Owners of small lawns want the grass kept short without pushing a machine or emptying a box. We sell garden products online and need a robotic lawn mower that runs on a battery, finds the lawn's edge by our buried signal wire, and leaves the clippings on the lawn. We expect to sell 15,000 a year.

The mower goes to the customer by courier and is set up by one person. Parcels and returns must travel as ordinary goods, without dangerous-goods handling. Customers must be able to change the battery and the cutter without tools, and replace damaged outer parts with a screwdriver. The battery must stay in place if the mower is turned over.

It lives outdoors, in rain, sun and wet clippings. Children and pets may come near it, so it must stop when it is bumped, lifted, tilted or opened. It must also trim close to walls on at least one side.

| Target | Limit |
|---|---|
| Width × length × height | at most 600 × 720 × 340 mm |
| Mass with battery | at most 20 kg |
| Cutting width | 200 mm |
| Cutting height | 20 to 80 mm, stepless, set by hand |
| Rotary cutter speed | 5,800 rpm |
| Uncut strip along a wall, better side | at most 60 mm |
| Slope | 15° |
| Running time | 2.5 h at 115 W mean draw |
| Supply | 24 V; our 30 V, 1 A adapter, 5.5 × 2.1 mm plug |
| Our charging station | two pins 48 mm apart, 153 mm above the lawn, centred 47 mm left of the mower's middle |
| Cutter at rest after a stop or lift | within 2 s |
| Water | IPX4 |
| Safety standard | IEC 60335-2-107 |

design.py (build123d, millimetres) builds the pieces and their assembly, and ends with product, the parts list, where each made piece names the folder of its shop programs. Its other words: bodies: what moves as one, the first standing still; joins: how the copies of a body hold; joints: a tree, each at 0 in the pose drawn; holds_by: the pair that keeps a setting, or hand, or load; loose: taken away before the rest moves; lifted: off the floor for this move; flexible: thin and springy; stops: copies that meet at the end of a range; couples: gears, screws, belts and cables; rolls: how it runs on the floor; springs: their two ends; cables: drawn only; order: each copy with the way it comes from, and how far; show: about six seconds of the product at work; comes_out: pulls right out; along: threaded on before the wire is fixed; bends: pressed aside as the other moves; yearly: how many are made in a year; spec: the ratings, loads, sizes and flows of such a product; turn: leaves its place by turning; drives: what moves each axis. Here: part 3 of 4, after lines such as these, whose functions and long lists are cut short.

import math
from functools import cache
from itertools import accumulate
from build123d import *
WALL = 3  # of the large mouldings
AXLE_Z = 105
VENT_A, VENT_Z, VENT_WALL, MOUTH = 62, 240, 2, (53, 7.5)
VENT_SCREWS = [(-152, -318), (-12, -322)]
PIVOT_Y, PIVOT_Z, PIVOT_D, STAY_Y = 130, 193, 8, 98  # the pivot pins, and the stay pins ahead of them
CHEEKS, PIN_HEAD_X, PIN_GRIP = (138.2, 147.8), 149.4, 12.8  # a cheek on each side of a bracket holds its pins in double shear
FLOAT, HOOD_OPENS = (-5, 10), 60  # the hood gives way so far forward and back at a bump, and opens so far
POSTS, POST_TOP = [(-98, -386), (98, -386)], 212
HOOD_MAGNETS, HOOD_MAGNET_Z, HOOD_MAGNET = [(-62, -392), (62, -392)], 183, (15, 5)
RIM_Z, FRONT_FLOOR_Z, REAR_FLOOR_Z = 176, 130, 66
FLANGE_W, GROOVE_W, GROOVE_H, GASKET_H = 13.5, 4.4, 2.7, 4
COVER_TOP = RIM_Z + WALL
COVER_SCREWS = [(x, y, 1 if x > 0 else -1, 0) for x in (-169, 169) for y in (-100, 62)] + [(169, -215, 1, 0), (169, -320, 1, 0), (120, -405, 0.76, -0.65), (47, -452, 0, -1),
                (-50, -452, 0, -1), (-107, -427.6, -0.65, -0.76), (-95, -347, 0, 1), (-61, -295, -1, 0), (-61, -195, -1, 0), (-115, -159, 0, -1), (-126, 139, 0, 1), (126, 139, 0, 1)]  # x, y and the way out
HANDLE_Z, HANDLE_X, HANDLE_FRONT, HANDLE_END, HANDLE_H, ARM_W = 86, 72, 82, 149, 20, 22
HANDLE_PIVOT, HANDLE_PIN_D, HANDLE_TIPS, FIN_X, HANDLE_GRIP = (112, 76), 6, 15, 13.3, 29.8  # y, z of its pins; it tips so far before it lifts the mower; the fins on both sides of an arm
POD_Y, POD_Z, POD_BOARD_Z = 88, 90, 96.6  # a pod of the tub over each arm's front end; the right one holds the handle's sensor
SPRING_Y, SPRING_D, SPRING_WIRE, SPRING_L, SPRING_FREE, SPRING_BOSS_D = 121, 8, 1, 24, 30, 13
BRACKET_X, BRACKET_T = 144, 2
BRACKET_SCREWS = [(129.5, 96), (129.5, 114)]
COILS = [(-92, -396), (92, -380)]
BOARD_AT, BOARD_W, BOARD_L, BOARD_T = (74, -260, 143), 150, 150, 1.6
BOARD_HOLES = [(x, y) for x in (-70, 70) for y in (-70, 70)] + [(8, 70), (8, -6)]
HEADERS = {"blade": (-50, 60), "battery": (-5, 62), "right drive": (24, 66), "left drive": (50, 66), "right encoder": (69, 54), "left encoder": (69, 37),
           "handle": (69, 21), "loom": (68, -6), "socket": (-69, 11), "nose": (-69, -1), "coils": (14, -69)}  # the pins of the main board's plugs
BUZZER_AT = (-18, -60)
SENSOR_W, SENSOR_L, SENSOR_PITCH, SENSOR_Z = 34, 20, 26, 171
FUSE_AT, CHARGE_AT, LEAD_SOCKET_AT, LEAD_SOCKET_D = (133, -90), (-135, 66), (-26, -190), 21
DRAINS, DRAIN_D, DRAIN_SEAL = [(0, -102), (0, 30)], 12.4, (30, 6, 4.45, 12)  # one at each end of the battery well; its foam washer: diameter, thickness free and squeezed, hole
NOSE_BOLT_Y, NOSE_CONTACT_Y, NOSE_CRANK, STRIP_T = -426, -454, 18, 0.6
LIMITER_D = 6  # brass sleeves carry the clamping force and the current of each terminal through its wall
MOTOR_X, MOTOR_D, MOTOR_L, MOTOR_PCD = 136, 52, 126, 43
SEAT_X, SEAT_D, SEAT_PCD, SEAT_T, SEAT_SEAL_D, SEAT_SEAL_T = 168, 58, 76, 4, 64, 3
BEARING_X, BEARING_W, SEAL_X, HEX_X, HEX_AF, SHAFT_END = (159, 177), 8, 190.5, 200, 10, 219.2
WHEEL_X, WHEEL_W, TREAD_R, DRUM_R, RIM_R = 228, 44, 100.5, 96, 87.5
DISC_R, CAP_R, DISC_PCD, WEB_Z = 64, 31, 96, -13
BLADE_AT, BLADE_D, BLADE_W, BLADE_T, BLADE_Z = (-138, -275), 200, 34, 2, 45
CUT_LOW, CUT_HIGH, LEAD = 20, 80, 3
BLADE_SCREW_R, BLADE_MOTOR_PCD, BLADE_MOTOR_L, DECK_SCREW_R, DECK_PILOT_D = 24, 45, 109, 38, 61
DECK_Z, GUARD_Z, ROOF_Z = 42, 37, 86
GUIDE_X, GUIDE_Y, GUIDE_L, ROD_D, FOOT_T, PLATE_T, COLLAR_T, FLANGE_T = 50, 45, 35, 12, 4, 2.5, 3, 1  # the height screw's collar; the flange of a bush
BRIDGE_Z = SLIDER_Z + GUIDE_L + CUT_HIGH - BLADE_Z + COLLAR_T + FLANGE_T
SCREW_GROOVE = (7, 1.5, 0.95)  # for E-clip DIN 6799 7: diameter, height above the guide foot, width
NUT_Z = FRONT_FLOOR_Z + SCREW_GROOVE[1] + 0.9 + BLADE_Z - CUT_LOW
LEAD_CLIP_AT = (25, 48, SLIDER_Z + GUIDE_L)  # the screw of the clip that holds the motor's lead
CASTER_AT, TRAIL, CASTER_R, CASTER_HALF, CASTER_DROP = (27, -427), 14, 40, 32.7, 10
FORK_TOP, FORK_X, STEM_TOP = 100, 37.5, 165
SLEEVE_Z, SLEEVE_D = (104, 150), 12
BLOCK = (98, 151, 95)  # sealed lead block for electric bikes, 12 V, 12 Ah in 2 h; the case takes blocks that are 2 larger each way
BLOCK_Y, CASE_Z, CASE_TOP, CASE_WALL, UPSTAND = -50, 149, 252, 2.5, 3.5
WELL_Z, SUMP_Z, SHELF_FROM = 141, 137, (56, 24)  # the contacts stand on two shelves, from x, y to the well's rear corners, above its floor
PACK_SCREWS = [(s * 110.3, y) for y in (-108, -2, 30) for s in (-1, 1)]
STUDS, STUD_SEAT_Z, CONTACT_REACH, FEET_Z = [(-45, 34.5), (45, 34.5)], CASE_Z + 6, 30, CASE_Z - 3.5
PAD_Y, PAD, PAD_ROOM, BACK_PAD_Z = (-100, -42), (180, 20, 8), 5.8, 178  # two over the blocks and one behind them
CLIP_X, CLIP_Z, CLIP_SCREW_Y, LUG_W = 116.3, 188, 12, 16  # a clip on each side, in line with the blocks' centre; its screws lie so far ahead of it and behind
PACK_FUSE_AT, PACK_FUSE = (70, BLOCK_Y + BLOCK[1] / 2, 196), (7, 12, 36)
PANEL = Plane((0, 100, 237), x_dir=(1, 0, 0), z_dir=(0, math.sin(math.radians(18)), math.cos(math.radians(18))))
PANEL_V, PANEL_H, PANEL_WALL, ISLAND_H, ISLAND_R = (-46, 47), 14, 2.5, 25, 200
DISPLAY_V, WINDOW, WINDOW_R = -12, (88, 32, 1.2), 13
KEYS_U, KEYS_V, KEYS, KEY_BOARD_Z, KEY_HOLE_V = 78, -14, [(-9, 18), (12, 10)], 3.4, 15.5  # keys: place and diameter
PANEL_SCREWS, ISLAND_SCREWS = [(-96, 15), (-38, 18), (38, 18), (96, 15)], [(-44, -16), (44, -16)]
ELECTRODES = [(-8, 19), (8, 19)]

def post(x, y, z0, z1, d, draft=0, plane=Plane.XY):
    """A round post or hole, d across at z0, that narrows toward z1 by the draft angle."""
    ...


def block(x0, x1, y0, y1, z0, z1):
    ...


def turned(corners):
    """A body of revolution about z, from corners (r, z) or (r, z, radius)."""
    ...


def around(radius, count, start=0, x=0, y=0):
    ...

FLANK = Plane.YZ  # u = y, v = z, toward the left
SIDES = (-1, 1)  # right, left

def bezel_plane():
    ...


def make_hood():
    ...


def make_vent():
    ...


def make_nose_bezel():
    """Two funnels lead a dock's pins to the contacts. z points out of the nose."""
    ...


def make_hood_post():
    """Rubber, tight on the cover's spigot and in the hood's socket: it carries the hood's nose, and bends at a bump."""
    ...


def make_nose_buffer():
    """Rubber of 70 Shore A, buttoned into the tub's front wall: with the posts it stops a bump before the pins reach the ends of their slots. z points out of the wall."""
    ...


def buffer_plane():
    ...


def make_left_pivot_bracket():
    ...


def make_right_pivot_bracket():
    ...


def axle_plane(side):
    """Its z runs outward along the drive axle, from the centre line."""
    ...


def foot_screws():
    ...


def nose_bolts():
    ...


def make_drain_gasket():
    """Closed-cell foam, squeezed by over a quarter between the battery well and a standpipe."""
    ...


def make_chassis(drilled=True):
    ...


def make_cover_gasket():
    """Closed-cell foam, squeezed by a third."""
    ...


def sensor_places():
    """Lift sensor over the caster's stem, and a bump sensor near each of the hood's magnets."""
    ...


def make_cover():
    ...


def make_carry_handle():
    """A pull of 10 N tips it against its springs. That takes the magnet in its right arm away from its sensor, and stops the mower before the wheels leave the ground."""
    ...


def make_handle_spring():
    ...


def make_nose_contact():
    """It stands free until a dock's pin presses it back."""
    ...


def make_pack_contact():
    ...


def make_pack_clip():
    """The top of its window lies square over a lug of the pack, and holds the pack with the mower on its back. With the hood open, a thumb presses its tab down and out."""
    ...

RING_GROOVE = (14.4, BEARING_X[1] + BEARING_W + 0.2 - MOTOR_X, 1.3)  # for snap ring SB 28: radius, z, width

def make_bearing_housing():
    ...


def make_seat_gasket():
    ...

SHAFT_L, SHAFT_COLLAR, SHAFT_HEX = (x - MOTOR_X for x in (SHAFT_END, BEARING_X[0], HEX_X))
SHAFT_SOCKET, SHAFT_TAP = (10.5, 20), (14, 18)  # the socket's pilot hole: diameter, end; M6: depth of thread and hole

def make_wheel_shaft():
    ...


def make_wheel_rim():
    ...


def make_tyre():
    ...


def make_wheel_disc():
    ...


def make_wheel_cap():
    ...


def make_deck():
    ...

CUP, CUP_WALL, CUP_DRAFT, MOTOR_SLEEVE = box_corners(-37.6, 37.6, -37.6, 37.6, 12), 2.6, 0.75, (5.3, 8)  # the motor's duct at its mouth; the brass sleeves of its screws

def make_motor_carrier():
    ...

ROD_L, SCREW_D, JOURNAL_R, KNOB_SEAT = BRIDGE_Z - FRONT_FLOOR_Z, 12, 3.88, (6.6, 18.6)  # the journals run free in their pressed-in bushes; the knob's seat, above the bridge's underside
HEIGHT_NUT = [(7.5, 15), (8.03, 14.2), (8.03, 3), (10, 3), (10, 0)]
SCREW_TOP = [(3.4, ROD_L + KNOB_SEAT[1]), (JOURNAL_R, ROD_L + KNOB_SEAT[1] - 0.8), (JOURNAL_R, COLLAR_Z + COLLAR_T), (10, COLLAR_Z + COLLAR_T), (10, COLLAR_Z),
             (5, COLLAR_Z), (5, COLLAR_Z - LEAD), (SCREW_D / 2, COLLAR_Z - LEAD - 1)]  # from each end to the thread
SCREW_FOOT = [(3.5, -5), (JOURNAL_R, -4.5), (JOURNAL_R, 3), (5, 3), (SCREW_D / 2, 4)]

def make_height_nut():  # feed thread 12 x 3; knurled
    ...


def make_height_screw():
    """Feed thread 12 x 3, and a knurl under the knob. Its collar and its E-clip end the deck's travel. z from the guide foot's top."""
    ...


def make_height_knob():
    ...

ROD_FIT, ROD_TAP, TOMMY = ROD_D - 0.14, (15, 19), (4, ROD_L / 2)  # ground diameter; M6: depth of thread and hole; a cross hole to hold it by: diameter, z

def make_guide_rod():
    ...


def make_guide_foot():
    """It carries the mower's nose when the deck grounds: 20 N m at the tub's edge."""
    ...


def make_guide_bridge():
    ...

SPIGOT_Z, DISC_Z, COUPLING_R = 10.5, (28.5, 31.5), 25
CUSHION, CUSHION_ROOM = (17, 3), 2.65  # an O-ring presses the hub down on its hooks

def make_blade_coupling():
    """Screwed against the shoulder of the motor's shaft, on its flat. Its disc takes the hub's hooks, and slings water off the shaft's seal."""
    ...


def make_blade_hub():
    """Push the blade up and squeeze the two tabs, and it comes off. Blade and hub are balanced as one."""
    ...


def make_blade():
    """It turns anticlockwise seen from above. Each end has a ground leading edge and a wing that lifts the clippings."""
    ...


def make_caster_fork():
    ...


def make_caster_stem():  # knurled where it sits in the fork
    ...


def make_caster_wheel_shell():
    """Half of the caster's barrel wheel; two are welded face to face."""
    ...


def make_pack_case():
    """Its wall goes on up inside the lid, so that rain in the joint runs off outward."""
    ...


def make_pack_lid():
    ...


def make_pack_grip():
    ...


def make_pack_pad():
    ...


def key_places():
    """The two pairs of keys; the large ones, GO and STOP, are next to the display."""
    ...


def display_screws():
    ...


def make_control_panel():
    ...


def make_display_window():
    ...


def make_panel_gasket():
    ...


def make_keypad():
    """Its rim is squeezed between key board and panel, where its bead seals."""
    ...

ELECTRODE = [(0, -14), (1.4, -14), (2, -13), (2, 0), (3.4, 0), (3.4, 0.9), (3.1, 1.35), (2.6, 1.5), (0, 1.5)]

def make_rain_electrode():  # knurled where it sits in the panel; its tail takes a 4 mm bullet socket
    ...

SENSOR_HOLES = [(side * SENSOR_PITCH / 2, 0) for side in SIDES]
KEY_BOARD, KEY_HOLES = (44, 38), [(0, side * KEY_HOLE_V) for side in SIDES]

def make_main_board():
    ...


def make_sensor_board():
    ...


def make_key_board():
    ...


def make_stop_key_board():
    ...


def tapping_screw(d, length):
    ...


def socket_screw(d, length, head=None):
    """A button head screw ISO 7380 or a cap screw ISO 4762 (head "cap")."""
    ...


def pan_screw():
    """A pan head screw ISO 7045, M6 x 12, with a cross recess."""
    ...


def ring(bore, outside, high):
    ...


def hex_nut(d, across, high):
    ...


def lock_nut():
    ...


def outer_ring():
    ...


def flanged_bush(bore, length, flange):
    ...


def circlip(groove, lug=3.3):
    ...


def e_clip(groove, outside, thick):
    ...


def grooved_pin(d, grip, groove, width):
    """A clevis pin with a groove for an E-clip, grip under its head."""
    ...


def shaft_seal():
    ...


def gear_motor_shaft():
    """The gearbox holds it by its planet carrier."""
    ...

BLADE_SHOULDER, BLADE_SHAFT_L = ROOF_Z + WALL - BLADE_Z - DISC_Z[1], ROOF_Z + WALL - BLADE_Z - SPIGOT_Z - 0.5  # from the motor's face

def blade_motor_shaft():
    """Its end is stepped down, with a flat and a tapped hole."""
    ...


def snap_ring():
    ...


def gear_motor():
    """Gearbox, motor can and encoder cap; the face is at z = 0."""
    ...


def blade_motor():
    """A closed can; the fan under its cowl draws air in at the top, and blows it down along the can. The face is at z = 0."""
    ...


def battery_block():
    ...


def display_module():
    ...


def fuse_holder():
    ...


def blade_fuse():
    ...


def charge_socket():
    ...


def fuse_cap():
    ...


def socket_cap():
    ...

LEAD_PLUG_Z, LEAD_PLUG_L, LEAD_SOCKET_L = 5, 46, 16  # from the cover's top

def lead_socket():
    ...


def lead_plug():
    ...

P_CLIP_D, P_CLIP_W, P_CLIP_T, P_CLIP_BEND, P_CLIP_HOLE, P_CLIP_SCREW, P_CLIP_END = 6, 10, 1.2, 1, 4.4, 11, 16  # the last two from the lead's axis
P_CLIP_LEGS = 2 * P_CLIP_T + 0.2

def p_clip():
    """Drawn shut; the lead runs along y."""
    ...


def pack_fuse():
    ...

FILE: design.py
def pickup_coil():
    with BuildPart() as coil:
        add(turned([(0, 0), (5.5, 0), (6, 0.5), (6, 22), (4.5, 22), (4.5, 25), (0, 25)]))
    return coil.part


def ring_terminal():
    with BuildPart() as terminal:
        add([post(0, 0, 0, 0.8, 8), block(0, 9, -2, 2, 0, 0.8), post(0, 2.2, 7, 15, 4.4, plane=FLANK)])
        add(post(0, 0, 0, 0.8, 4.3), mode=Mode.SUBTRACT)
    return terminal.part


# ================================================================ assembly
def up(x, y, z, turn=0):
    return Location((x, y, z), (0, 0, turn))


def down(x, y, z, turn=0):
    return Location((x, y, z), (180, 0, turn))


def across(x, y, z, side):
    return Location((x, y, z), (0, 90 * side, 0))


def on_axles(x, spots=((0, 0),), flip=up):
    """Places on the right and then the left drive axle, x from the centre line."""
    return [axle_plane(side).location * flip(u, v, x) for side in SIDES for u, v in spots]


def on_deck(x, y, z, flip=up):
    return flip(BLADE_AT[0] + x, BLADE_AT[1] + y, z)


def on_panel(u, v, w, flip=up):
    return PANEL.location * flip(u, v, w)


if __name__ == "__main__":
    here = Location()
    screw_42, screw_29, screw_22 = tapping_screw(4.2, 13), tapping_screw(2.9, 9.5), tapping_screw(2.2, 6.5)
    screw_42_long, screw_m4, nut_m4, terminal = tapping_screw(4.2, 16), socket_screw(4, 12), lock_nut(), ring_terminal()
    bush_10, bush_8 = flanged_bush(10, 15, 18), flanged_bush(8, 5.5, 15)
    caster_y, pad_z = CASTER_AT[1] + TRAIL, CASE_Z + CASE_WALL + BLOCK[2]
    pack_bolts = [(x + side * CONTACT_REACH, y) for side, (x, y) in zip(SIDES, STUDS)]
    sensors = [down(x, y, SENSOR_Z) for x, y in sensor_places()] + [down(-HANDLE_X, POD_Y, POD_BOARD_Z + BOARD_T, 180)]
    key_boards = [on_panel(0, 0, KEY_BOARD_Z) * place for place in key_places()]

    def copies(piece, places):
        return [place * piece for place in places]

    assembly = Compound(children=[
        here * make_chassis(),  # Chassis-1
        up(0, 0, RIM_Z - (GROOVE_H + GASKET_H) / 2) * make_cover_gasket(),  # Cover gasket-1
        here * make_cover(),  # Cover-1
        *copies(screw_42, [up(x, y, COVER_TOP) for x, y, u, v in COVER_SCREWS]),  # Cover screw
        here * make_carry_handle(),  # Carry handle-1
        *copies(grooved_pin(HANDLE_PIN_D, HANDLE_GRIP, 5, 0.75), [across(s * (HANDLE_X + HANDLE_GRIP / 2), *HANDLE_PIVOT, s) for s in SIDES]),  # Handle pin
        *copies(e_clip(5, 11, 0.7), [across(s * (HANDLE_X - HANDLE_GRIP / 2 - 0.72), *HANDLE_PIVOT, s) * up(0, 0, 0, 90 + 90 * s) for s in SIDES]),  # Handle pin clip
        *copies(make_handle_spring(), [up(s * HANDLE_X, SPRING_Y, HANDLE_Z) for s in SIDES]),  # Handle spring
        up(-HANDLE_X, POD_Y + 1, POD_Z - 4.2) * Solid.make_cylinder(3, 3),  # Handle magnet-1
        *copies(make_drain_gasket(), [up(x, y, SUMP_Z - WALL - DRAIN_SEAL[1]) for x, y in DRAINS]),  # Drain gasket
        buffer_plane().location * make_nose_buffer(),  # Nose buffer-1
        # hood
        here * make_hood(),  # Hood-1
        here * make_vent(),  # Vent-1
        *copies(screw_29, [down(x, y, VENT_Z) for x, y in VENT_SCREWS]),  # Vent screw
        bezel_plane().location * make_nose_bezel(),  # Nose bezel-1
        *copies(Solid.make_cylinder(HOOD_MAGNET[0] / 2, HOOD_MAGNET[1]), [up(x, y, HOOD_MAGNET_Z) for x, y in HOOD_MAGNETS]),  # Hood magnet
        *copies(make_hood_post(), [up(x, y, COVER_TOP) for x, y in POSTS]),  # Hood post
        up(0, 0, COVER_TOP) * make_right_pivot_bracket(),  # Right pivot bracket-1
        up(0, 0, COVER_TOP) * make_left_pivot_bracket(),  # Left pivot bracket-1
        *copies(screw_42, [up(s * x, y, COVER_TOP + BRACKET_T) for s in SIDES for x, y in BRACKET_SCREWS]),  # Bracket screw
        *copies(grooved_pin(PIVOT_D, PIN_GRIP, 7, 0.95), [across(s * PIN_HEAD_X, y, PIVOT_Z, s) for y in (PIVOT_Y, STAY_Y) for s in SIDES]),  # Hood pin
        *copies(e_clip(7, 14, 0.9), [across(s * (PIN_HEAD_X - PIN_GRIP - 0.92), y, PIVOT_Z, s) * up(0, 0, 0, -90) for y in (PIVOT_Y, STAY_Y) for s in SIDES]),  # Hood pin clip
        # drive units and wheels, right and left
        *copies(gear_motor(), on_axles(MOTOR_X)),  # Drive gear motor
        *copies(gear_motor_shaft(), on_axles(MOTOR_X)),  # Drive gear motor shaft
        *copies(make_bearing_housing(), on_axles(MOTOR_X)),  # Bearing housing
        *copies(socket_screw(4, 10, "cap"), on_axles(MOTOR_X + 3, around(MOTOR_PCD / 2, 4, 45))),  # Gear motor screw
        *copies(make_seat_gasket(), on_axles(SEAT_X - SEAT_SEAL_T)),  # Seat gasket
        *copies(screw_42, on_axles(SEAT_X + SEAT_T, around(SEAT_PCD / 2, 4, 45))),  # Seat screw
        *copies(make_wheel_shaft(), on_axles(MOTOR_X)),  # Wheel shaft
        *copies(outer_ring(), on_axles(BEARING_X[0]) + on_axles(BEARING_X[1])),  # Wheel bearing outer ring
        *copies(ring(12, 17.1, BEARING_W), on_axles(BEARING_X[0]) + on_axles(BEARING_X[1])),  # Wheel bearing inner ring
        *copies(ring(12.2, 16, BEARING_X[1] - BEARING_X[0] - BEARING_W), on_axles(BEARING_X[0] + BEARING_W)),  # Bearing spacer
        *copies(circlip(11.5), on_axles(BEARING_X[1] + BEARING_W + 0.05)),  # Shaft circlip
        *copies(snap_ring(), on_axles(MOTOR_X + RING_GROOVE[1] + 0.05)),  # Housing snap ring
        *copies(shaft_seal(), on_axles(SEAL_X)),  # Shaft seal
        *copies(make_wheel_rim(), on_axles(WHEEL_X)),  # Wheel rim
        *copies(make_tyre(), on_axles(WHEEL_X)),  # Tyre
        *copies(make_wheel_disc(), on_axles(WHEEL_X)),  # Wheel disc
        *copies(screw_29, on_axles(WHEEL_X + WEB_Z - 3, around(DISC_PCD / 2, 3), down)),  # Disc screw
        *copies(ring(6.4, 18, 1.6), on_axles(SHAFT_END)),  # Wheel washer
        *copies(pan_screw(), on_axles(SHAFT_END + 1.6)),  # Wheel screw with thread lock
        *copies(make_wheel_cap(), on_axles(WHEEL_X)),  # Wheel cap
        # height adjuster
        on_deck(GUIDE_X, 0, FRONT_FLOOR_Z - FOOT_T) * make_guide_foot(),  # Guide foot-1
        *copies(screw_42_long, [down(x, y, FRONT_FLOOR_Z - FOOT_T) for x, y in foot_screws()]),  # Foot screw
        *copies(make_guide_rod(), [on_deck(GUIDE_X, s * GUIDE_Y, FRONT_FLOOR_Z) for s in SIDES]),  # Guide rod
        on_deck(GUIDE_X, 0, BRIDGE_Z) * make_guide_bridge(),  # Guide bridge-1
        *copies(socket_screw(6, 16), [on_deck(GUIDE_X, s * GUIDE_Y, z, flip) for z, flip in ((FRONT_FLOOR_Z - FOOT_T, down), (BRIDGE_Z + PLATE_T, up)) for s in SIDES]),  # Rod screw
        *copies(bush_8, [on_deck(GUIDE_X, 0, FRONT_FLOOR_Z), on_deck(GUIDE_X, 0, BRIDGE_Z, down)]),  # Height screw bush
        on_deck(GUIDE_X, 0, FRONT_FLOOR_Z) * make_height_screw(),  # Height screw-1
        on_deck(GUIDE_X, 0, FRONT_FLOOR_Z + SCREW_GROOVE[1]) * up(0, 0, 0, 180) * e_clip(7, 14, 0.9),  # Height screw clip-1
        on_deck(GUIDE_X, 0, BRIDGE_Z + (PLATE_T + KNOB_SEAT[0] - 1.6) / 2) * Solid.make_torus(6.5, 1.5),  # Friction ring-1
        on_deck(GUIDE_X, 0, BRIDGE_Z + KNOB_SEAT[0] - 1.6) * ring(8.4, 16, 1.6),  # Friction washer-1
        on_deck(GUIDE_X, 0, BRIDGE_Z + KNOB_SEAT[0]) * make_height_knob(),  # Height knob-1
        # deck and blade
        on_deck(0, 0, 0) * make_motor_carrier(),  # Motor carrier-1
        on_deck(GUIDE_X, 0, NUT_Z) * make_height_nut(),  # Height nut-1
        on_deck(*LEAD_CLIP_AT) * up(-P_CLIP_SCREW, 0, 0) * p_clip(),  # Lead clip-1
        on_deck(*LEAD_CLIP_AT) * up(0, 0, P_CLIP_LEGS) * screw_42,  # Lead clip screw-1
        on_deck(0, 0, 0) * make_deck(),  # Deck-1
        on_deck(0, 0, ROOF_Z + WALL, down) * blade_motor(),  # Blade motor-1
        on_deck(0, 0, ROOF_Z + WALL, down) * blade_motor_shaft(),  # Blade motor shaft-1
        *copies(ring(*MOTOR_SLEEVE, WALL), [on_deck(u, v, ROOF_Z) for u, v in around(BLADE_MOTOR_PCD / 2, 4, 45)]),  # Blade motor sleeve
        *copies(socket_screw(5, 10), [on_deck(u, v, ROOF_Z, down) for u, v in around(BLADE_MOTOR_PCD / 2, 4, 45)]),  # Blade motor screw
        *copies(screw_42, [on_deck(u, v, ROOF_Z - WALL, down) for u, v in around(DECK_SCREW_R, 4, 45)]),  # Deck screw
        on_deck(0, 0, BLADE_Z) * make_blade_coupling(),  # Blade coupling-1
        on_deck(0, 0, BLADE_Z + SPIGOT_Z, down) * ring(4.3, 12, 1),  # Coupling washer-1
        on_deck(0, 0, BLADE_Z + SPIGOT_Z - 1, down) * screw_m4,  # Coupling screw with thread lock-1
        on_deck(0, 0, BLADE_Z + DISC_Z[0] - CUSHION_ROOM / 2) * Solid.make_torus(sum(CUSHION) / 2, CUSHION[1] / 2),  # Hub cushion-1
        on_deck(0, 0, BLADE_Z) * make_blade_hub(),  # Blade hub-1
        on_deck(0, 0, BLADE_Z) * make_blade(),  # Blade-1
        *copies(screw_42, [on_deck(s * BLADE_SCREW_R, 0, BLADE_Z, down) for s in SIDES]),  # Blade screw
        # caster
        *copies(bush_10, [down(*CASTER_AT, SLEEVE_Z[0]), up(*CASTER_AT, SLEEVE_Z[1])]),  # Caster bush
        up(*CASTER_AT, 0) * make_caster_stem(),  # Caster stem-1
        up(*CASTER_AT, SLEEVE_Z[1] + 1 + CASTER_DROP) * circlip(9.6),  # Stem circlip-1
        up(*CASTER_AT, STEM_TOP - 3) * Solid.make_cylinder(3, 3),  # Lift magnet-1
        up(*CASTER_AT, 0) * make_caster_fork(),  # Caster fork-1
        *copies(make_caster_wheel_shell(), [across(CASTER_AT[0], caster_y, CASTER_R, s) for s in SIDES]),  # Caster wheel shell
        across(CASTER_AT[0] + FORK_X, caster_y, CASTER_R, 1) * grooved_pin(8, 2 * FORK_X + 0.4, 7, 0.95),  # Caster axle-1
        across(CASTER_AT[0] - FORK_X - 1.32, caster_y, CASTER_R, 1) * up(0, 0, 0, 180) * e_clip(7, 14, 0.9),  # Caster axle clip-1
        # battery pack
        here * make_pack_case(),  # Pack case-1
        *copies(battery_block(), [up(s * (BLOCK[0] / 2 + 0.2), BLOCK_Y, CASE_Z + CASE_WALL) for s in SIDES]),  # Battery block
        up(*PACK_FUSE_AT) * pack_fuse(),  # Pack fuse-1
        *copies(make_pack_pad(), [up(0, y, pad_z) for y in PAD_Y] + [Location((0, BLOCK_Y + BLOCK[1] / 2, BACK_PAD_Z), (-90, 0, 0))]),  # Pack pad
        here * make_pack_lid(),  # Pack lid-1
        here * make_pack_grip(),  # Pack grip-1
        *copies(tapping_screw(3.5, 16), [down(x, y, CASE_TOP - CASE_WALL) for x, y in PACK_SCREWS]),  # Pack screw
        *copies(make_pack_clip(), [up(s * CLIP_X, BLOCK_Y, CLIP_Z, 90 + 90 * s) for s in SIDES]),  # Pack clip
        *copies(screw_29, [up(s * CLIP_X, BLOCK_Y + v, CLIP_Z + STRIP_T) for s in SIDES for v in (-CLIP_SCREW_Y, CLIP_SCREW_Y)]),  # Pack clip screw
        # terminals: two in the pack, two in its well, two in the nose
        *copies(ring(4.3, LIMITER_D, STUD_SEAT_Z - CASE_Z), [up(x, y, CASE_Z) for x, y in STUDS]),  # Stud sleeve
        *copies(socket_screw(4, 16), [down(x, y, CASE_Z) for x, y in STUDS]),  # Stud screw
        *copies(ring(4.3, LIMITER_D, WALL), [up(x, y, z) for spots, z in ((pack_bolts, WELL_Z - WALL), (nose_bolts(), FRONT_FLOOR_Z)) for x, y in spots]),  # Terminal sleeve
        *copies(make_pack_contact(), [up(x, y, WELL_Z, 90 + 90 * s) for s, (x, y) in zip(SIDES, pack_bolts)]),  # Pack contact
        *copies(make_nose_contact(), [up(x, y, FRONT_FLOOR_Z - STRIP_T, -90) for x, y in nose_bolts()]),  # Nose contact
        *copies(screw_m4, [up(x, y, WELL_Z + STRIP_T) for x, y in pack_bolts] + [down(x, y, FRONT_FLOOR_Z - STRIP_T) for x, y in nose_bolts()]),  # Terminal screw
        *copies(terminal, [up(x, y, STUD_SEAT_Z, 90 - 90 * s) for s, (x, y) in zip(SIDES, STUDS)] + [down(x, y, WELL_Z - WALL, 90 - 90 * s) for s, (x, y) in zip(SIDES, pack_bolts)] + [up(x, y, FRONT_FLOOR_Z + WALL, 90) for x, y in nose_bolts()]),  # Ring terminal
        *copies(nut_m4, [up(x, y, STUD_SEAT_Z + 0.8) for x, y in STUDS] + [down(x, y, WELL_Z - WALL - 0.8) for x, y in pack_bolts] + [up(x, y, FRONT_FLOOR_Z + WALL + 0.8) for x, y in nose_bolts()]),  # Terminal nut
        # boards, sensors and sockets
        up(*BOARD_AT) * make_main_board(),  # Main board-1
        *copies(screw_29, [up(*BOARD_AT) * up(u, v, BOARD_T) for u, v in BOARD_HOLES]),  # Main board screw
        *copies(make_sensor_board(), sensors),  # Sensor board
        *copies(screw_29, [place * up(u, v, BOARD_T) for place in sensors[:-1] for u, v in SENSOR_HOLES] + [sensors[-1] * down(u, v, 0) for u, v in SENSOR_HOLES]),  # Sensor board screw
        *copies(pickup_coil(), [up(x, y, FRONT_FLOOR_Z + WALL) for x, y in COILS]),  # Wire pickup coil
        up(*FUSE_AT, COVER_TOP) * fuse_holder(),  # Fuse holder-1
        up(*FUSE_AT, COVER_TOP + 3) * blade_fuse(),  # Fuse-1
        up(*FUSE_AT, COVER_TOP + 7.5) * fuse_cap(),  # Fuse cap-1
        up(*CHARGE_AT, COVER_TOP) * charge_socket(),  # Charge socket-1
        down(*CHARGE_AT, RIM_Z) * hex_nut(12, 14, 4.3),  # Charge socket nut-1
        up(*CHARGE_AT, COVER_TOP + 2) * socket_cap(),  # Charge socket cap-1
        up(*LEAD_SOCKET_AT, COVER_TOP) * lead_socket(),  # Blade lead socket-1
        down(*LEAD_SOCKET_AT, RIM_Z) * hex_nut(LEAD_SOCKET_D, 26, 5),  # Blade lead socket nut-1
        up(*LEAD_SOCKET_AT, COVER_TOP + LEAD_PLUG_Z) * lead_plug(),  # Blade lead plug-1
        down(BOARD_AT[0] + BUZZER_AT[0], BOARD_AT[1] + BUZZER_AT[1], RIM_Z) * Solid.make_cylinder(12.5, 0.3),  # Vent membrane-1
        # control panel
        on_panel(0, 0, 0) * make_panel_gasket(),  # Panel gasket-1
        on_panel(0, 0, 0) * make_control_panel(),  # Control panel-1
        *copies(tapping_screw(3.5, 13), [on_panel(u, v, -WALL, down) for u, v in PANEL_SCREWS]),  # Panel screw
        *copies(screw_29, [on_panel(u, v, -WALL, down) for u, v in ISLAND_SCREWS]),  # Panel front screw
        on_panel(0, 0, 0) * make_display_window(),  # Display window-1
        on_panel(0, DISPLAY_V, PANEL_H - PANEL_WALL - 0.1) * display_module(),  # Display-1
        *copies(screw_22, [on_panel(u, v, PANEL_H - PANEL_WALL - 1.7, down) for u, v in display_screws()]),  # Display screw
        key_boards[0] * make_key_board(),  # Key board-1
        key_boards[1] * make_stop_key_board(),  # Stop key board-1
        *copies(make_keypad(), [place * up(0, 0, BOARD_T) for place in key_boards]),  # Keypad
        *copies(screw_22, [place * down(u, v, 0) for place in key_boards for u, v in KEY_HOLES]),  # Key board screw
        *copies(make_rain_electrode(), [on_panel(u, v, PANEL_H) for u, v in ELECTRODES]),  # Rain electrode
    ])


# ================================================================ product
def some(name, *numbers):
    return [f"{name}-{n}" for n in numbers]


def every(name, count):
    return some(name, *range(1, count + 1))


def made(name, material, finish, **more):
    return {name: {"folder": name.lower().replace(" ", "_"), "material": material, "finish": finish, **more}}


def put(names, way=None, travel=40, **more):
    names = [names] if isinstance(names, str) else names
    return {"put": names, "from": list(way), "travel": travel, **more} if way else {"put": names, **more}


def group(name, *steps):
    return {"group": name, "steps": list(steps)}


def tapped(d, pitch, spots, z0, z1, male=False):
    return [{"male": male, "d": d, "pitch": pitch, "from": [u, v, z0], "to": [u, v, z1]} for u, v in spots]


TOP, BELOW, LEFT, RIGHT, AHEAD, BEHIND, CENTRE = (0, 0, 1), (0, 0, -1), (1, 0, 0), (-1, 0, 0), (0, -1, 0), (0, 1, 0), [(0, 0)]
PANEL_TOP, PANEL_BELOW = tuple(PANEL.z_dir), tuple(-PANEL.z_dir)
GREEN, DARK, BLACK, GREY = "#2f7d6d plastic", "#4e494c plastic", "#2b2a2c plastic", "#8d8c96 plastic"
GEAR_MOTOR = "planetary gear motor 52 mm, brushed, 24 V 75 W, 90:1, 47 rpm, 8 N m, hexagon shaft 10, with Hall encoder, thermistor and suppressor"
BLADE_MOTOR = "brushed DC motor 63 mm, totally enclosed and surface-cooled (IC411, IP54), 24 V 150 W, 5800 rpm, 0.25 N m, ball bearings, with thermistor and suppressor"
BUSH = {"material": "filled pa6 with solid lubricant", "finish": "dark grey plastic"}
BEARING = {"bought": "sealed ball bearing 6001-2RS, 12 x 28 x 8", "material": "bearing steel 100Cr6", "finish": "steel"}
BRASS = {"material": "brass, nickel-plated", "finish": "nickel"}
RING = {"material": "spring steel", "finish": "blackened spring steel", "flexible": True}
NYLON, RUBBER = {"material": "pa6, glass-filled", "finish": "black plastic"}, {"material": "rubber EPDM", "finish": "black rubber"}
CORES = [(-1, "red rubber"), (0, "grey rubber"), (1, "black rubber")]  # of a lead, side by side
# The blade motor's lead arches over on 195 mm from its plug to the clip: it bends on 28 mm or more at any cutting height, and stays 7 under the hood.
LEAD_LOOP = [(*LEAD_SOCKET_AT, 236), (-34, -185, 256), (-61, -173, 268)]
BLADE_LEAD = [(39, 109, 249), (23, 101, 225), (16, 81, 203), *((LEAD_CLIP_AT[0] - P_CLIP_SCREW, LEAD_CLIP_AT[1] + y, LEAD_CLIP_AT[2] + P_CLIP_T + P_CLIP_D / 2) for y in (12, 5, -5, -18))]  # from that loop to the motor
KNOB_TURNS = [(BLADE_Z - cut) * 360 / LEAD for cut in (CUT_HIGH, CUT_LOW)]
STUD_Y, LUG_Z = STUDS[0][1], WELL_Z - WALL - 2.2  # where the leads leave the well's ring terminals


def stainless(size):
    return {"bought": size, "material": "stainless steel 304", "finish": "stainless steel"}


def wheel_body(k):
    return [*(f"{name}-{k}" for name in ("Drive gear motor shaft", "Wheel shaft", "Bearing spacer", "Shaft circlip", "Wheel rim", "Tyre", "Wheel disc", "Wheel washer", "Wheel screw with thread lock", "Wheel cap")),
            *some("Wheel bearing inner ring", k, k + 2), *some("Disc screw", 3 * k - 2, 3 * k - 1, 3 * k)]


def drive_steps(k, out, back):
    """The bearings are pressed on the bare shaft by their inner rings. The gear motor slips in last, and comes off again without a press."""
    four = range(4 * k - 3, 4 * k + 1)
    first, second = ([f"Wheel bearing outer ring-{n}", f"Wheel bearing inner ring-{n}"] for n in (k, k + 2))
    return [group(f"spindle {k}", put(f"Wheel shaft-{k}"), put(first, out, 70), put(f"Bearing spacer-{k}", out, 70), put(second, out, 70), put(f"Shaft circlip-{k}", out)),
            group(f"drive {k}", put(f"Bearing housing-{k}"), put(f"@spindle {k}", out, 70), put(f"Housing snap ring-{k}", out), put(f"Shaft seal-{k}", out),
                  put([f"Drive gear motor-{k}", f"Drive gear motor shaft-{k}"], back), put(some("Gear motor screw", *four), out, 70), put(f"Seat gasket-{k}", back, 170)),
            put(f"@drive {k}", out, 180), put(some("Seat screw", *four), out)]


def wheel_steps(k, out, back):  # the tyre is moulded onto its rim, not pushed on
    return [group(f"wheel {k}", put(f"Wheel rim-{k}"), put(f"Tyre-{k}", out, 60), put(f"Wheel disc-{k}", out), put(some("Disc screw", 3 * k - 2, 3 * k - 1, 3 * k), back, 50)),
            put(f"@wheel {k}", out, 60), put(f"Wheel washer-{k}", out), put(f"Wheel screw with thread lock-{k}", out), put(f"Wheel cap-{k}", out)]


def terminal_steps(kind, numbers, lugs, screw_side, nut_side, *strips):
    return [put(some(f"{kind} sleeve", *numbers), screw_side, 110), *strips, put(some(f"{kind} screw", *numbers), screw_side, 110), put(some("Ring terminal", *lugs), nut_side, 110), put(some("Terminal nut", *lugs), nut_side, 110)]


def cable(d, finish, *points, body="frame"):
    """A lead through points, each (x, y, z) or (body, x, y, z); at each it heads from the one before to the one after."""
    spots = [Vector(*p[-3:]) for p in points]
    ways = [((spots[min(k + 1, len(spots) - 1)] - p).normalized() if k < len(spots) - 1 else Vector()) + ((p - spots[k - 1]).normalized() if k else Vector()) for k, p in enumerate(spots)]
    return {"d": d, "finish": finish, "through": [[p[0] if len(p) == 4 else body, [round(v, 1) for v in p[-3:]], [round(v, 2) for v in way.normalized()]] for p, way in zip(points, ways)]}


def pins(name):
    return BOARD_AT[0] + HEADERS[name][0], BOARD_AT[1] + HEADERS[name][1], BOARD_AT[2] + BOARD_T


def plug(name, way, du=0, dv=0):
    """The last bend of a lead that comes from the side way, down into its plug on the main board."""
    x, y, z = pins(name)
    return [(x + du + 16 * way[0], y + dv + 16 * way[1], z + 23), (x + du, y + dv, z + 9), (x + du, y + dv, z + 1)]


def power_plug(name, du):
    """Up from the bay under the battery well, and level into a plug at the main board's rear edge."""
    x, y, z = pins(name)
    return [(x + du, -138, 118), (x + du, -143, 136), (x + du, y + 34, z + 3), (x + du, y + 14, z + 3), (x + du, y, z + 1.5)]


def in_panel(u, v, w):
    return tuple(PANEL.from_local_coords((u, v, w)))


def loom(k):
    """The k-th lead of the panel's loom: along the left of the battery well, through its service loop, and into its plug."""
    x = 113 + 1.5 * k
    return [(x - 28, 68, 162), (x, 30, 160), (x, -25, 158), (x, -55, 115), (x, -85, 95), (x, -118, 115), (x, -150, 162), (x, -215, 168), *plug("loom", (-0.6, 0.8), 0, 9 - k)]


def nose_loom(k):
    """The k-th lead of the loom's front branch, from its service loop on the tub's floor."""
    return [(85, -352 - k, 144), (122 + k, -345, 148), (134 + k, -315, 165), *plug("loom", AHEAD, 0, k - 9)]


def motor_lead(side, x, end):
    """From a drive motor, forward under the battery well and up over the step in the floor."""
    return [(side * x, -MOTOR_D / 2 + 0.5 if x > 22 else -18, AXLE_Z), (side * x, -45, AXLE_Z), ((side * x + 2 * end) / 3, -80, 118), (end, -122, 120), (end, -143, 138), (end, -156, 158)]


product = {
    "name": "Robotic lawn mower",
    "yearly": 15000,
    "pieces": {
        **made("Chassis", "PP", DARK), **made("Cover", "PP", DARK), **made("Cover gasket", "foam", "black foam"), **made("Drain gasket", "foam", "black foam"),
        **made("Carry handle", "PA6-GF30", BLACK), **made("Handle spring", "stainless steel 304", "stainless steel"),
        **made("Hood", "ASA", GREEN), **made("Vent", "ASA", DARK), **made("Nose bezel", "ASA", DARK), **made("Hood post", "rubber EPDM", "black rubber"), **made("Nose buffer", "rubber EPDM", "black rubber"),
        **made("Right pivot bracket", "stainless steel 304", "stainless steel"), **made("Left pivot bracket", "stainless steel 304", "stainless steel"),
        **made("Bearing housing", "PA6-GF30", BLACK), **made("Seat gasket", "rubber EPDM", "black rubber"),
        **made("Wheel shaft", "stainless steel 303", "stainless steel", threads=tapped(6, 1, CENTRE, SHAFT_L, SHAFT_L - SHAFT_TAP[0])),
        **made("Wheel rim", "PP-GF30", GREY), **made("Tyre", "TPE", "#4e494c rubber"), **made("Wheel disc", "ASA", GREY), **made("Wheel cap", "PP", DARK),
        **made("Guide foot", "structural steel S355", "zinc steel"), **made("Guide bridge", "galvanised steel DX51D", "zinc steel"),
        **made("Guide rod", "stainless steel 303", "stainless steel", threads=tapped(6, 1, CENTRE, 0, ROD_TAP[0]) + tapped(6, 1, CENTRE, ROD_L, ROD_L - ROD_TAP[0])),
        **made("Height screw", "stainless steel 304", "stainless steel", threads=tapped(SCREW_D, LEAD, CENTRE, SCREW_FOOT[-1][1], SCREW_TOP[-1][1], True)),
        **made("Height nut", "acetal (POM)", "white plastic", threads=tapped(SCREW_D, LEAD, CENTRE, 0, HEIGHT_NUT[0][1])), **made("Height knob", "acetal (POM)", BLACK),
        **made("Motor carrier", "PP-GF30", BLACK), **made("Deck", "PP-GF30", BLACK), **made("Blade coupling", "sintered steel", "zinc steel"),
        **made("Blade hub", "acetal (POM)", BLACK), **made("Blade", "steel C45", "blackened steel"),
        **made("Caster stem", "stainless steel 304", "stainless steel"), **made("Caster fork", "PA6-GF30", BLACK), **made("Caster wheel shell", "PP", "#3a3436 plastic"),
        **made("Pack case", "PP", DARK), **made("Pack lid", "ASA", "#625d60 plastic"), **made("Pack grip", "ASA", GREEN), **made("Pack pad", "foam", "black foam"),
        **made("Pack contact", "phosphor bronze", "nickel", flexible=True), **made("Nose contact", "stainless spring steel 301", "stainless steel", flexible=True),
        **made("Pack clip", "stainless spring steel 301", "stainless steel", flexible=True),
        **made("Main board", "FR4", "green"), **made("Sensor board", "FR4", "green"), **made("Key board", "FR4", "green"), **made("Stop key board", "FR4", "green"),
        **made("Control panel", "ASA", "#625d60 plastic"), **made("Panel gasket", "foam", "black foam"), **made("Display window", "PC", "clear"),
        **made("Keypad", "silicone", "#4e494c rubber"), **made("Rain electrode", "stainless steel 304", "stainless steel"),
        **{name: stainless("TAPPING 4.2x13") for name in ("Cover screw", "Bracket screw", "Seat screw", "Deck screw", "Blade screw", "Lead clip screw")},
        **{name: stainless("TAPPING 2.9x9.5") for name in ("Vent screw", "Disc screw", "Main board screw", "Sensor board screw", "Pack clip screw", "Panel front screw")},
        **{name: stainless("TAPPING 2.2x6.5") for name in ("Display screw", "Key board screw")},
        "Foot screw": stainless("TAPPING 4.2x16"), "Pack screw": stainless("TAPPING 3.5x16"), "Panel screw": stainless("TAPPING 3.5x13"), "Gear motor screw": stainless("ISO4762 M4x10"),
        "Rod screw": stainless("ISO7380 M6x16"), "Blade motor screw": stainless("ISO7380 M5x10"), "Wheel screw with thread lock": {**stainless("cross-recessed pan head screw ISO 7045 M6 x 12"), "grams": 5, "threads": tapped(6, 1, CENTRE, -11, 0, True)}, "Coupling screw with thread lock": stainless("ISO7380 M4x12"),
        "Terminal screw": {**BRASS, "bought": "ISO7380 M4x12"}, "Stud screw": {**BRASS, "bought": "ISO7380 M4x16"}, "Terminal nut": stainless("ISO10511 M4"),
        "Terminal sleeve": {**BRASS, "bought": "knurled compression limiter for M4, 4.3 x 6 x 3", "grams": 0.35}, "Stud sleeve": {**BRASS, "bought": "knurled compression limiter for M4, 4.3 x 6 x 6", "grams": 0.7},
        "Blade motor sleeve": {**BRASS, "bought": "knurled compression limiter for M5, 5.3 x 8 x 3", "grams": 0.7},
        "Height screw clip": {**stainless("DIN6799 7"), "flexible": True}, "Friction washer": stainless("ISO7089 M8"), "Friction ring": {**RUBBER, "bought": "ORING 10x3"}, "Hub cushion": {**RUBBER, "bought": "ORING 17x3"},
        "Wheel washer": {**stainless("large washer ISO 7093 6.4 x 18 x 1.6"), "grams": 2.8}, "Coupling washer": {**stainless("large washer ISO 7093 4.3 x 12 x 1"), "grams": 0.8},
        "Hood pin": {**stainless("clevis pin 8 x 16, grooved for an E-clip"), "grams": 8}, "Hood pin clip": {**stainless("DIN6799 7"), "flexible": True},
        "Handle pin": {**stainless("clevis pin 6 x 33, grooved for an E-clip"), "grams": 8}, "Handle pin clip": {**stainless("DIN6799 5"), "flexible": True},
        "Caster axle": {**stainless("clevis pin 8 x 78, grooved for an E-clip"), "grams": 33}, "Caster axle clip": {**stainless("DIN6799 7"), "flexible": True},
        "Shaft circlip": {**RING, "bought": "shaft circlip DIN 471 12 x 1, groove 11.5 x 1.1", "grams": 0.5}, "Stem circlip": {**RING, "bought": "shaft circlip DIN 471 10 x 1, groove 9.6 x 1.1", "grams": 0.4},
        "Housing snap ring": {**RING, "bought": "snap ring for bores SB 28, 1.2 thick, groove 28.8 x 1.3", "grams": 1.5},
        "Wheel bearing outer ring": {**BEARING, "grams": 16}, "Wheel bearing inner ring": {**BEARING, "grams": 6},
        "Bearing spacer": {"bought": "spacer sleeve 12.2 x 16 x 10", "material": "steel", "finish": "zinc steel", "grams": 6.6},
        "Shaft seal": {"bought": "rotary shaft seal 12 x 30 x 7, type AS, nbr", "material": "rubber NBR", "finish": "black rubber", "grams": 6},
        "Caster bush": {**BUSH, "bought": "flanged plain bush 10 x 12 x 15, flange 18, plastic", "grams": 0.9}, "Height screw bush": {**BUSH, "bought": "flanged plain bush 8 x 10 x 5.5, flange 15, plastic", "grams": 0.4},
        "Drive gear motor": {"bought": GEAR_MOTOR, "material": "steel", "finish": "zinc steel", "grams": 930, "threads": tapped(4, 0.7, around(MOTOR_PCD / 2, 4, 45), 0, -9)},
        "Drive gear motor shaft": {"bought": GEAR_MOTOR, "material": "steel C45", "finish": "steel", "grams": 20},
        "Blade motor": {"bought": BLADE_MOTOR, "material": "steel", "finish": "zinc steel", "grams": 1100, "threads": tapped(5, 0.8, around(BLADE_MOTOR_PCD / 2, 4, 45), 0, -8)},

        "Blade motor shaft": {"bought": BLADE_MOTOR, "material": "steel C45", "finish": "steel", "grams": 22, "threads": tapped(4, 0.7, CENTRE, BLADE_SHAFT_L, BLADE_SHAFT_L - 13)},
        "Battery block": {"bought": "sealed lead battery for electric bikes 12 V 12 Ah at the 2-hour rate, non-spillable, 151 x 98 x 95, tabs 6.3", "material": "ABS case", "finish": "black plastic", "grams": 4200},
        "Hood magnet": {"bought": "MAGNET 15x5"}, "Lift magnet": {"bought": "MAGNET 6x3"}, "Handle magnet": {"bought": "MAGNET 6x3"},
        "Ring terminal": {"bought": "crimp ring terminal M4, 2.5 mm2", "material": "copper, tinned", "finish": "tin", "grams": 1.2},
        "Wire pickup coil": {"bought": "ferrite rod pickup coil 12 x 25, 100 mH, sleeved, with leads", "material": "ferrite and copper", "finish": "black plastic", "grams": 14},
        "Fuse holder": {**RUBBER, "bought": "rubber ATO fuse holder 30 A, push-in for a 14 mm hole, with leads", "grams": 12}, "Fuse cap": {**RUBBER, "bought": "splash cap for an ATO holder", "grams": 3.5},
        "Fuse": {"bought": "ATO blade fuse 20 A 32 V", "material": "PA6", "finish": "yellow plastic", "grams": 1.5},
        "Charge socket": {**NYLON, "bought": "sealed DC barrel socket IP67, panel 5.5 x 2.1, M12, 30 V 1 A, with its gasket", "grams": 2.4, "threads": tapped(12, 1, CENTRE, -14, 0, True)},
        "Charge socket nut": {**BRASS, "bought": "panel nut M12 x 1", "grams": 2, "threads": tapped(12, 1, CENTRE, 0, 4.3)},
        "Charge socket cap": {**RUBBER, "bought": "sealing cap for a 5.5 x 2.1 barrel", "grams": 0.7},
        "Pack fuse": {"bought": "sealed in-line fuse 30 A 32 V, with 2.5 mm2 leads", "material": "PA6", "finish": "black plastic", "grams": 8},
        "Blade lead socket": {**NYLON, "bought": "circular panel socket SP21, 4 poles, 30 A, IP68, with its gasket", "grams": 16, "threads": tapped(LEAD_SOCKET_D, 1, CENTRE, -12, 0, True) + tapped(LEAD_SOCKET_D, 1, CENTRE, 3, 14, True)},
        "Blade lead socket nut": {**NYLON, "bought": "panel nut M21 x 1", "grams": 2, "threads": tapped(LEAD_SOCKET_D, 1, CENTRE, 0, 5)},
        "Blade lead plug": {**NYLON, "bought": "circular cable plug SP21, 4 poles, 30 A, IP68, with a cord grip", "grams": 26, "threads": tapped(LEAD_SOCKET_D, 1, CENTRE, 0, 9)},
        "Lead clip": {"bought": "nylon P-clip 6 mm, 10 wide, M4, black", "material": "PA6", "finish": "black plastic", "grams": 0.65, "flexible": True},
        "Vent membrane": {"bought": "weldable acoustic vent membrane 25 mm, ePTFE on a PP fleece: open to air and sound, shut to water", "material": "PP", "finish": "white plastic", "grams": 0.1},
        "Display": {"bought": "LCD module with I2C backpack 1602, 16 x 2, 80 x 36, 5 V", "material": "glass-filled epoxy board", "finish": "#b9bcc2 plastic", "grams": 38},
    },
    "bodies": {
        "frame": ["Chassis-1"],
        "hood": ["Hood-1", "Vent-1", *every("Vent screw", 2), "Nose bezel-1", *every("Hood magnet", 2), *every("Hood pin", 4), *every("Hood pin clip", 4)],
        "handle": ["Carry handle-1", "Handle magnet-1"], "socket cap": ["Charge socket cap-1"],
        "right wheel": wheel_body(1), "left wheel": wheel_body(2),
        "deck": ["Motor carrier-1", "Height nut-1", "Lead clip-1", "Lead clip screw-1", "Deck-1", *every("Deck screw", 4), "Blade motor-1", *every("Blade motor sleeve", 4), *every("Blade motor screw", 4)],
        "blade": ["Blade motor shaft-1", "Blade coupling-1", "Coupling washer-1", "Coupling screw with thread lock-1", "Hub cushion-1", "Blade hub-1", "Blade-1", *every("Blade screw", 2)],
        "knob": ["Height screw-1", "Height screw clip-1", "Friction washer-1", "Height knob-1"],
        "caster": ["Caster stem-1", "Stem circlip-1", "Lift magnet-1", "Caster fork-1", "Caster axle-1", "Caster axle clip-1"],
        "caster wheel": every("Caster wheel shell", 2),
        "pack": ["Pack case-1", *every("Battery block", 2), "Pack fuse-1", *every("Pack pad", 3), "Pack lid-1", "Pack grip-1", *every("Pack screw", 6),
                 *every("Stud sleeve", 2), *every("Stud screw", 2), *every("Ring terminal", 2), *every("Terminal nut", 2)],
    },
    # The screws of motors, coupling, rods and wheels go in with medium thread lock, and the terminal screws with a sealant that fills their sleeves.
    # Each magnet faces its sensor with the pole that raises the sensor's output.
    "joins": [
        ["Nose bezel-1", "Hood-1", "snap"], ["Nose buffer-1", "Chassis-1", "snap"], ["Handle magnet-1", "Carry handle-1", "glue"], ["Height knob-1", "Height screw-1", "press"], ["Height nut-1", "Motor carrier-1", "press"],
        ["Blade hub-1", "Blade coupling-1", "snap"], ["Caster stem-1", "Caster fork-1", "press"], ["Lift magnet-1", "Caster stem-1", "glue"],
        ["Caster wheel shell-1", "Caster wheel shell-2", "weld"], ["Display window-1", "Control panel-1", "glue"], ["Fuse-1", "Fuse holder-1", "press"], ["Fuse cap-1", "Fuse holder-1", "press"],
        ["Height screw bush-1", "Guide foot-1", "press"], ["Height screw bush-2", "Guide bridge-1", "press"], ["Vent membrane-1", "Cover-1", "weld"], ["Pack fuse-1", "Battery block-2", "glue"],
        *([pad, cell, "glue"] for pad in every("Pack pad", 3) for cell in every("Battery block", 2)),
        *([sleeve, "Motor carrier-1", "press"] for sleeve in every("Blade motor sleeve", 4)),
        *(join for k, wall in enumerate(["Cover-1"] * 2 + ["Chassis-1"] * 2, 1) for join in ([f"Terminal sleeve-{k}", wall, "press"], [f"Terminal screw-{k}", f"Terminal sleeve-{k}", "glue"])),
        *(join for k in (1, 2) for join in (
            [f"Tyre-{k}", f"Wheel rim-{k}", "overmould"], [f"Wheel cap-{k}", f"Wheel disc-{k}", "snap"], [f"Shaft seal-{k}", f"Bearing housing-{k}", "press"], [f"Hood magnet-{k}", "Hood-1", "glue"], [f"Stud sleeve-{k}", "Pack case-1", "press"],
            [f"Caster bush-{k}", "Chassis-1", "press"], [f"Wire pickup coil-{k}", "Chassis-1", "press"], [f"Hood post-{k}", "Cover-1", "press"], [f"Rain electrode-{k}", "Control panel-1", "press"],
            *([f"Wheel bearing outer ring-{n}", f"Bearing housing-{k}", "press"] for n in (k, k + 2)), *([f"Wheel bearing inner ring-{n}", f"Wheel shaft-{k}", "press"] for n in (k, k + 2)))),
    ],
    "joints": [
        {"name": "right wheel", "type": "hinge", "on": "frame", "moves": "right wheel", "at": [-WHEEL_X + WHEEL_W / 2, 0, AXLE_Z], "axis": LEFT},
        {"name": "left wheel", "type": "hinge", "on": "frame", "moves": "left wheel", "at": [WHEEL_X - WHEEL_W / 2, 0, AXLE_Z], "axis": LEFT},
        {"name": "height knob", "type": "hinge", "on": "frame", "moves": "knob", "at": [BLADE_AT[0] + GUIDE_X, BLADE_AT[1], BRIDGE_Z], "axis": TOP, "range": KNOB_TURNS,
         "holds_by": ["Friction ring-1", "Friction washer-1"]},
        {"name": "cutting height", "type": "slide", "on": "frame", "moves": "deck", "at": [BLADE_AT[0] + GUIDE_X, BLADE_AT[1], NUT_Z], "axis": TOP, "range": [CUT_LOW - BLADE_Z, CUT_HIGH - BLADE_Z]},
        {"name": "blade", "type": "hinge", "on": "deck", "moves": "blade", "at": [*BLADE_AT, ROOF_Z], "axis": TOP},
        # The caster swivels without end
        {"name": "caster", "type": "turn-slide", "on": "frame", "moves": "caster", "at": [*CASTER_AT, FRONT_FLOOR_Z], "axis": TOP, "range": {"slide": [-CASTER_DROP, 0], "turn": [-180, 180]}, "holds_by": "load", "lifted": True},
        {"name": "caster wheel", "type": "hinge", "on": "caster", "moves": "caster wheel", "at": [CASTER_AT[0], CASTER_AT[1] + TRAIL, CASTER_R], "axis": LEFT},
        # The hood's nose also gives way sideways. Shut, its rubber posts grip it; open and pushed back, it rests on the brackets' ledges
        {"name": "hood", "type": "turn-slide", "on": "frame", "moves": "hood", "at": [0, PIVOT_Y, PIVOT_Z], "axis": [0, 1, 0], "about": RIGHT, "range": {"slide": list(FLOAT), "turn": [0, HOOD_OPENS]}, "holds_by": "hand"},
        {"name": "handle", "type": "hinge", "on": "frame", "moves": "handle", "at": [0, *HANDLE_PIVOT], "axis": LEFT, "range": [0, HANDLE_TIPS]},
        {"name": "pack", "type": "slide", "on": "frame", "moves": "pack", "at": [0, BLOCK_Y, CASE_Z], "axis": TOP, "range": [0, 160], "comes_out": True},
        {"name": "socket cap", "type": "slide", "on": "frame", "moves": "socket cap", "at": [*CHARGE_AT, COVER_TOP], "axis": TOP, "range": [0, 8], "loose": True},  # it sticks in the socket, and is pulled out to charge
    ],
    "couples": [{"follows": "cutting height", "drive": "height knob", "ratio": -LEAD / 360, "between": ["Height nut-1", "Height screw-1"]}],
    "stops": [
        {"joint": "cutting height", "at": CUT_LOW - BLADE_Z, "between": ["Height nut-1", "Height screw clip-1"]},
        {"joint": "cutting height", "at": CUT_HIGH - BLADE_Z, "between": ["Motor carrier-1", "Height screw-1"]},
        {"joint": "caster.slide", "at": -CASTER_DROP, "between": ["Stem circlip-1", "Caster bush-2"]},
        {"joint": "caster.slide", "at": 0, "between": ["Caster stem-1", "Caster bush-1"]},
        *({"joint": "hood.slide", "at": end, "between": ["Hood pin-1", "Right pivot bracket-1"]} for end in FLOAT),
        {"joint": "hood.turn", "at": HOOD_OPENS, "between": ["Hood pin-3", "Right pivot bracket-1"]},
        *({"joint": "handle", "at": end, "between": ["Carry handle-1", "Chassis-1"]} for end in (0, HANDLE_TIPS)),
        {"joint": "pack", "at": 0, "between": ["Pack case-1", "Cover-1"]},
    ],
    "springs": [{"copy": f"Handle spring-{k}", "from": ["handle", [side * HANDLE_X, SPRING_Y, HANDLE_Z]], "to": ["frame", [side * HANDLE_X, SPRING_Y, HANDLE_Z + SPRING_L]]} for k, side in enumerate(SIDES, 1)],
    "bends": [["Nose buffer-1", "Hood-1"], *(pair for k in (1, 2) for pair in ([f"Pack clip-{k}", "Pack case-1"], [f"Hood post-{k}", "Hood-1"], [f"Pack contact-{k}", f"Stud screw-{k}"]))],
    "rolls": {"along": AHEAD, "wheels": [["right wheel", "Tyre-1"], ["left wheel", "Tyre-2"], ["caster wheel", *every("Caster wheel shell", 2)]]},
    "drives": [
        *({"joint": name, "by": [f"Drive gear motor-{k}", f"Drive gear motor shaft-{k}"], "rated": 8, "peak": 9, "speed": 47 * 6, "brake": False} for k, name in ((1, "right wheel"), (2, "left wheel"))),
        {"joint": "blade", "by": ["Blade motor-1", "Blade motor shaft-1"], "rated": 0.25, "peak": 0.5, "speed": 5800 * 6, "brake": False},
    ],
    # Supply: 24 V from the pack, through its own 30 A fuse and the 20 A fuse under the hood, on 2.5 mm2 to the main board's XT30 plug.
    # Charging: 30 V, 1 A from the adapter's socket or the nose contacts, each sensed ahead of its diode. The controller switches it to 28.8 V and then 27.4 V, by current and temperature.
    # 5 V, 0.5 A from the board's step-down converter feeds controller, display, encoders, Hall sensors and coil amplifiers; 12 V from a regulator feeds the blade's gate driver.
    # The converter draws on the pack and on the inlets through a diode each, so the adapter wakes the controller when the pack is flat.
    # Motor rail: 24 V through the 30 A run relay. With the relay open, 330 ohm let 70 mA by: too little to turn a motor, enough to keep the wheel bridges braking.
    # Drive motors: an H-bridge of 0.2 ohm each, limited to 3.5 A, on 1 mm2; a second lead brings encoder and thermistor. They brake by shorting.
    # Blade motor: a low-side switch with a shunt, limited to 15 A by a comparator, on 1.5 mm2 through an XT60 plug and the cover's 30 A socket. Its relay drops it onto 0.68 ohm: 20 A, at rest in 1.5 s.
    # Stop: the STOP key's closed contact holds a latch. STOP, a broken lead, a pull on the handle, an open hood, a tilt of 25 degrees or a controller in reset clears it and drops both relays; only GO sets it again.
    # A dropped caster drops the blade's relay alone, so that the mower can back away; if it stays down, the controller clears the latch.
    # Inputs: keys, rain electrodes, two bump sensors and two coils for the boundary wire; the tilt switch is on the board. No two plugs of the board fit each other's socket.
    # The cover's signal leads share one plug, and all its leads are long enough to plug in with the cover 130 above the tub.
    "cables": [
        cable(3, "black rubber", (-19.2, 5.5, 251), (-19.2, -2, 251), (0, -18, 251), (19.2, -2, 251), (19.2, 5.5, 251), body="pack"),
        cable(3, "black rubber", (-79.2, 16.3, 251), (-79.2, 23, 251), (-76, 35, 238), (-74, 36.5, 171), (-65, STUD_Y, STUD_SEAT_Z + 3), (-60, STUD_Y, STUD_SEAT_Z + 2.2), body="pack"),
        cable(3, "red rubber", (79.2, 16.3, 251), (79.2, 23, 251), (73, 32, 241), (PACK_FUSE_AT[0], 32, PACK_FUSE_AT[2] + PACK_FUSE[2]), body="pack"),
        cable(3, "red rubber", (PACK_FUSE_AT[0], 35.5, PACK_FUSE_AT[2]), (74, 36.5, 171), (65, STUD_Y, STUD_SEAT_Z + 3), (60, STUD_Y, STUD_SEAT_Z + 2.2), body="pack"),
        cable(3, "red rubber", (90, STUD_Y, LUG_Z), (100, STUD_Y, LUG_Z), (135, 5, 143), (FUSE_AT[0], FUSE_AT[1] + 18, 149), (FUSE_AT[0], FUSE_AT[1] + 3, 162), (FUSE_AT[0], FUSE_AT[1] + 3, 170)),
        cable(3, "red rubber", (FUSE_AT[0], FUSE_AT[1] - 3, 170), (FUSE_AT[0], FUSE_AT[1] - 3, 150), (134, -100, 98), (110, -122, 86), (75, -130, 94), *power_plug("battery", -2.5)),
        cable(3, "black rubber", (-90, STUD_Y, LUG_Z), (-100, STUD_Y, LUG_Z), (-124, 0, 142), (-118, -55, 125), (-60, -75, 92), (30, -75, 88), (66, -118, 98), *power_plug("battery", 2.5)),
        cable(4, "black rubber", *motor_lead(-1, 32, 98), *plug("right drive", BEHIND)), cable(4, "black rubber", *motor_lead(1, 32, 106), *plug("left drive", (-0.5, 0.9))),
        cable(3, "grey rubber", *motor_lead(-1, 16, 141), *plug("right encoder", BEHIND)), cable(3, "grey rubber", *motor_lead(1, 16, 147), (149, -190, 166), *plug("left encoder", (0.4, 0.9))),
        *(cable(3, finish, (LEAD_SOCKET_AT[0] - 3 * k, LEAD_SOCKET_AT[1], COVER_TOP - LEAD_SOCKET_L), (LEAD_SOCKET_AT[0] - 3 * k, LEAD_SOCKET_AT[1] + 2, 154), (-26 - 3 * k, -165, 145), (-26 - 3 * k, -141, 130), (-22 - 3 * k, -132, 102 - 2 * k),
                (0, -130, 90 - 3 * k), (19 + 3 * k, -132, 100 - 2 * k), *power_plug("blade", 3.6 * k)) for k, finish in CORES[::2]),
        cable(2, "grey rubber", (LEAD_SOCKET_AT[0], LEAD_SOCKET_AT[1] - 5, COVER_TOP - LEAD_SOCKET_L), (LEAD_SOCKET_AT[0] + 1, LEAD_SOCKET_AT[1] - 8, 156), (-16, -225, 158), (-14, -320, 160), (15, -348, 148), *nose_loom(-1)),
        cable(P_CLIP_D, "black rubber", (*LEAD_SOCKET_AT, COVER_TOP + LEAD_PLUG_Z + LEAD_PLUG_L), *LEAD_LOOP, *(("deck", BLADE_AT[0] + x, BLADE_AT[1] + y, z) for x, y, z in BLADE_LEAD)),
        cable(3, "grey rubber", in_panel(-12, -6, 0.9), in_panel(-12, -6, -12), (20, 82, 180), *loom(0)),
        *(cable(1.2, finish, in_panel(-KEYS_U, KEYS_V + 2 * k, KEY_BOARD_Z), in_panel(-KEYS_U, KEYS_V + 2 * k, -12), (-55, 76 + 1.3 * k, 175), (0, 72 + 1.3 * k, 162), *loom(3 + k)) for k, finish in CORES),
        *(cable(1.2, finish, in_panel(KEYS_U, KEYS_V + 2 * k - 1, KEY_BOARD_Z), in_panel(KEYS_U, KEYS_V + 2 * k - 1, -12), (78, 80 + 1.3 * k, 185), *loom(8 + k)) for k, finish in (*CORES, (2, "white rubber"))),
        *(cable(1.2, "grey rubber", in_panel(u, v, PANEL_H + ELECTRODE[0][1]), in_panel(u, v, -12), (u + 10, 104, 190), (50, 84 + k, 165), *loom(5 + k)) for k, (u, v) in enumerate(ELECTRODES)),
        cable(3, "black rubber", (*CHARGE_AT, COVER_TOP - 18), (*CHARGE_AT, COVER_TOP - 24), (-136, 48, 142), (-136, -15, 142), (-130, -65, 100), (-80, -115, 95), (-42, -138, 122), (-34, -150, 146), (-10, -172, 158), (-6, -215, 166), *plug("socket", (-0.4, 0.9))),
        *(cable(2, finish, (x, y + 15, 135.2), (x, y + 24, 135.5), (x - 8, -365, 150), (-5 + 2 * s, -325, 165), *plug("nose", (-0.4, -0.9), 0, s)) for s, (x, y), finish in zip(SIDES, nose_bolts(), ("red rubber", "black rubber"))),
        *(cable(1.2, finish, (COILS[0][0], COILS[0][1] + k, 158), (COILS[0][0], COILS[0][1] + k, 161), (-84, -402 + k, 166), (-60, -408 + k, 158), (-20, -372 + k, 156), (50, -358 + k, 158), *plug("coils", (-0.6, -0.8), -2 + k)) for k, finish in CORES[::2]),
        *(cable(1.2, finish, (COILS[1][0] + k, COILS[1][1], 158), (COILS[1][0] + k, COILS[1][1], 161), (94 + k, -368, 167), *plug("coils", AHEAD, 2 + k)) for k, finish in CORES[::2]),
        *(cable(0.9, finish, (x + k, y + 9.5, SENSOR_Z - 3.8), (x + k, y + 16, SENSOR_Z - 4.4), (x + 10 + k, -360, 152), *nose_loom(3 * n + k + 1)) for n, (x, y) in enumerate(sensor_places()) for k, finish in CORES),
        *(cable(0.9, finish, (k - HANDLE_X, POD_Y - 9.5, POD_BOARD_Z - 1.6), (k - HANDLE_X, POD_Y - 18, POD_BOARD_Z - 1), (-55, 52 + k, 108), (120, 50 + k, 112), (150 + k, 32, 138), (151 + k, -10, 150), (152 + k, -205, 158),
                *plug("handle", (0.5, 0.85), 0, 2.5 * k)) for k, finish in CORES),
    ],
    "order": [
        put("Chassis-1"), *drive_steps(1, RIGHT, LEFT), *drive_steps(2, LEFT, RIGHT),
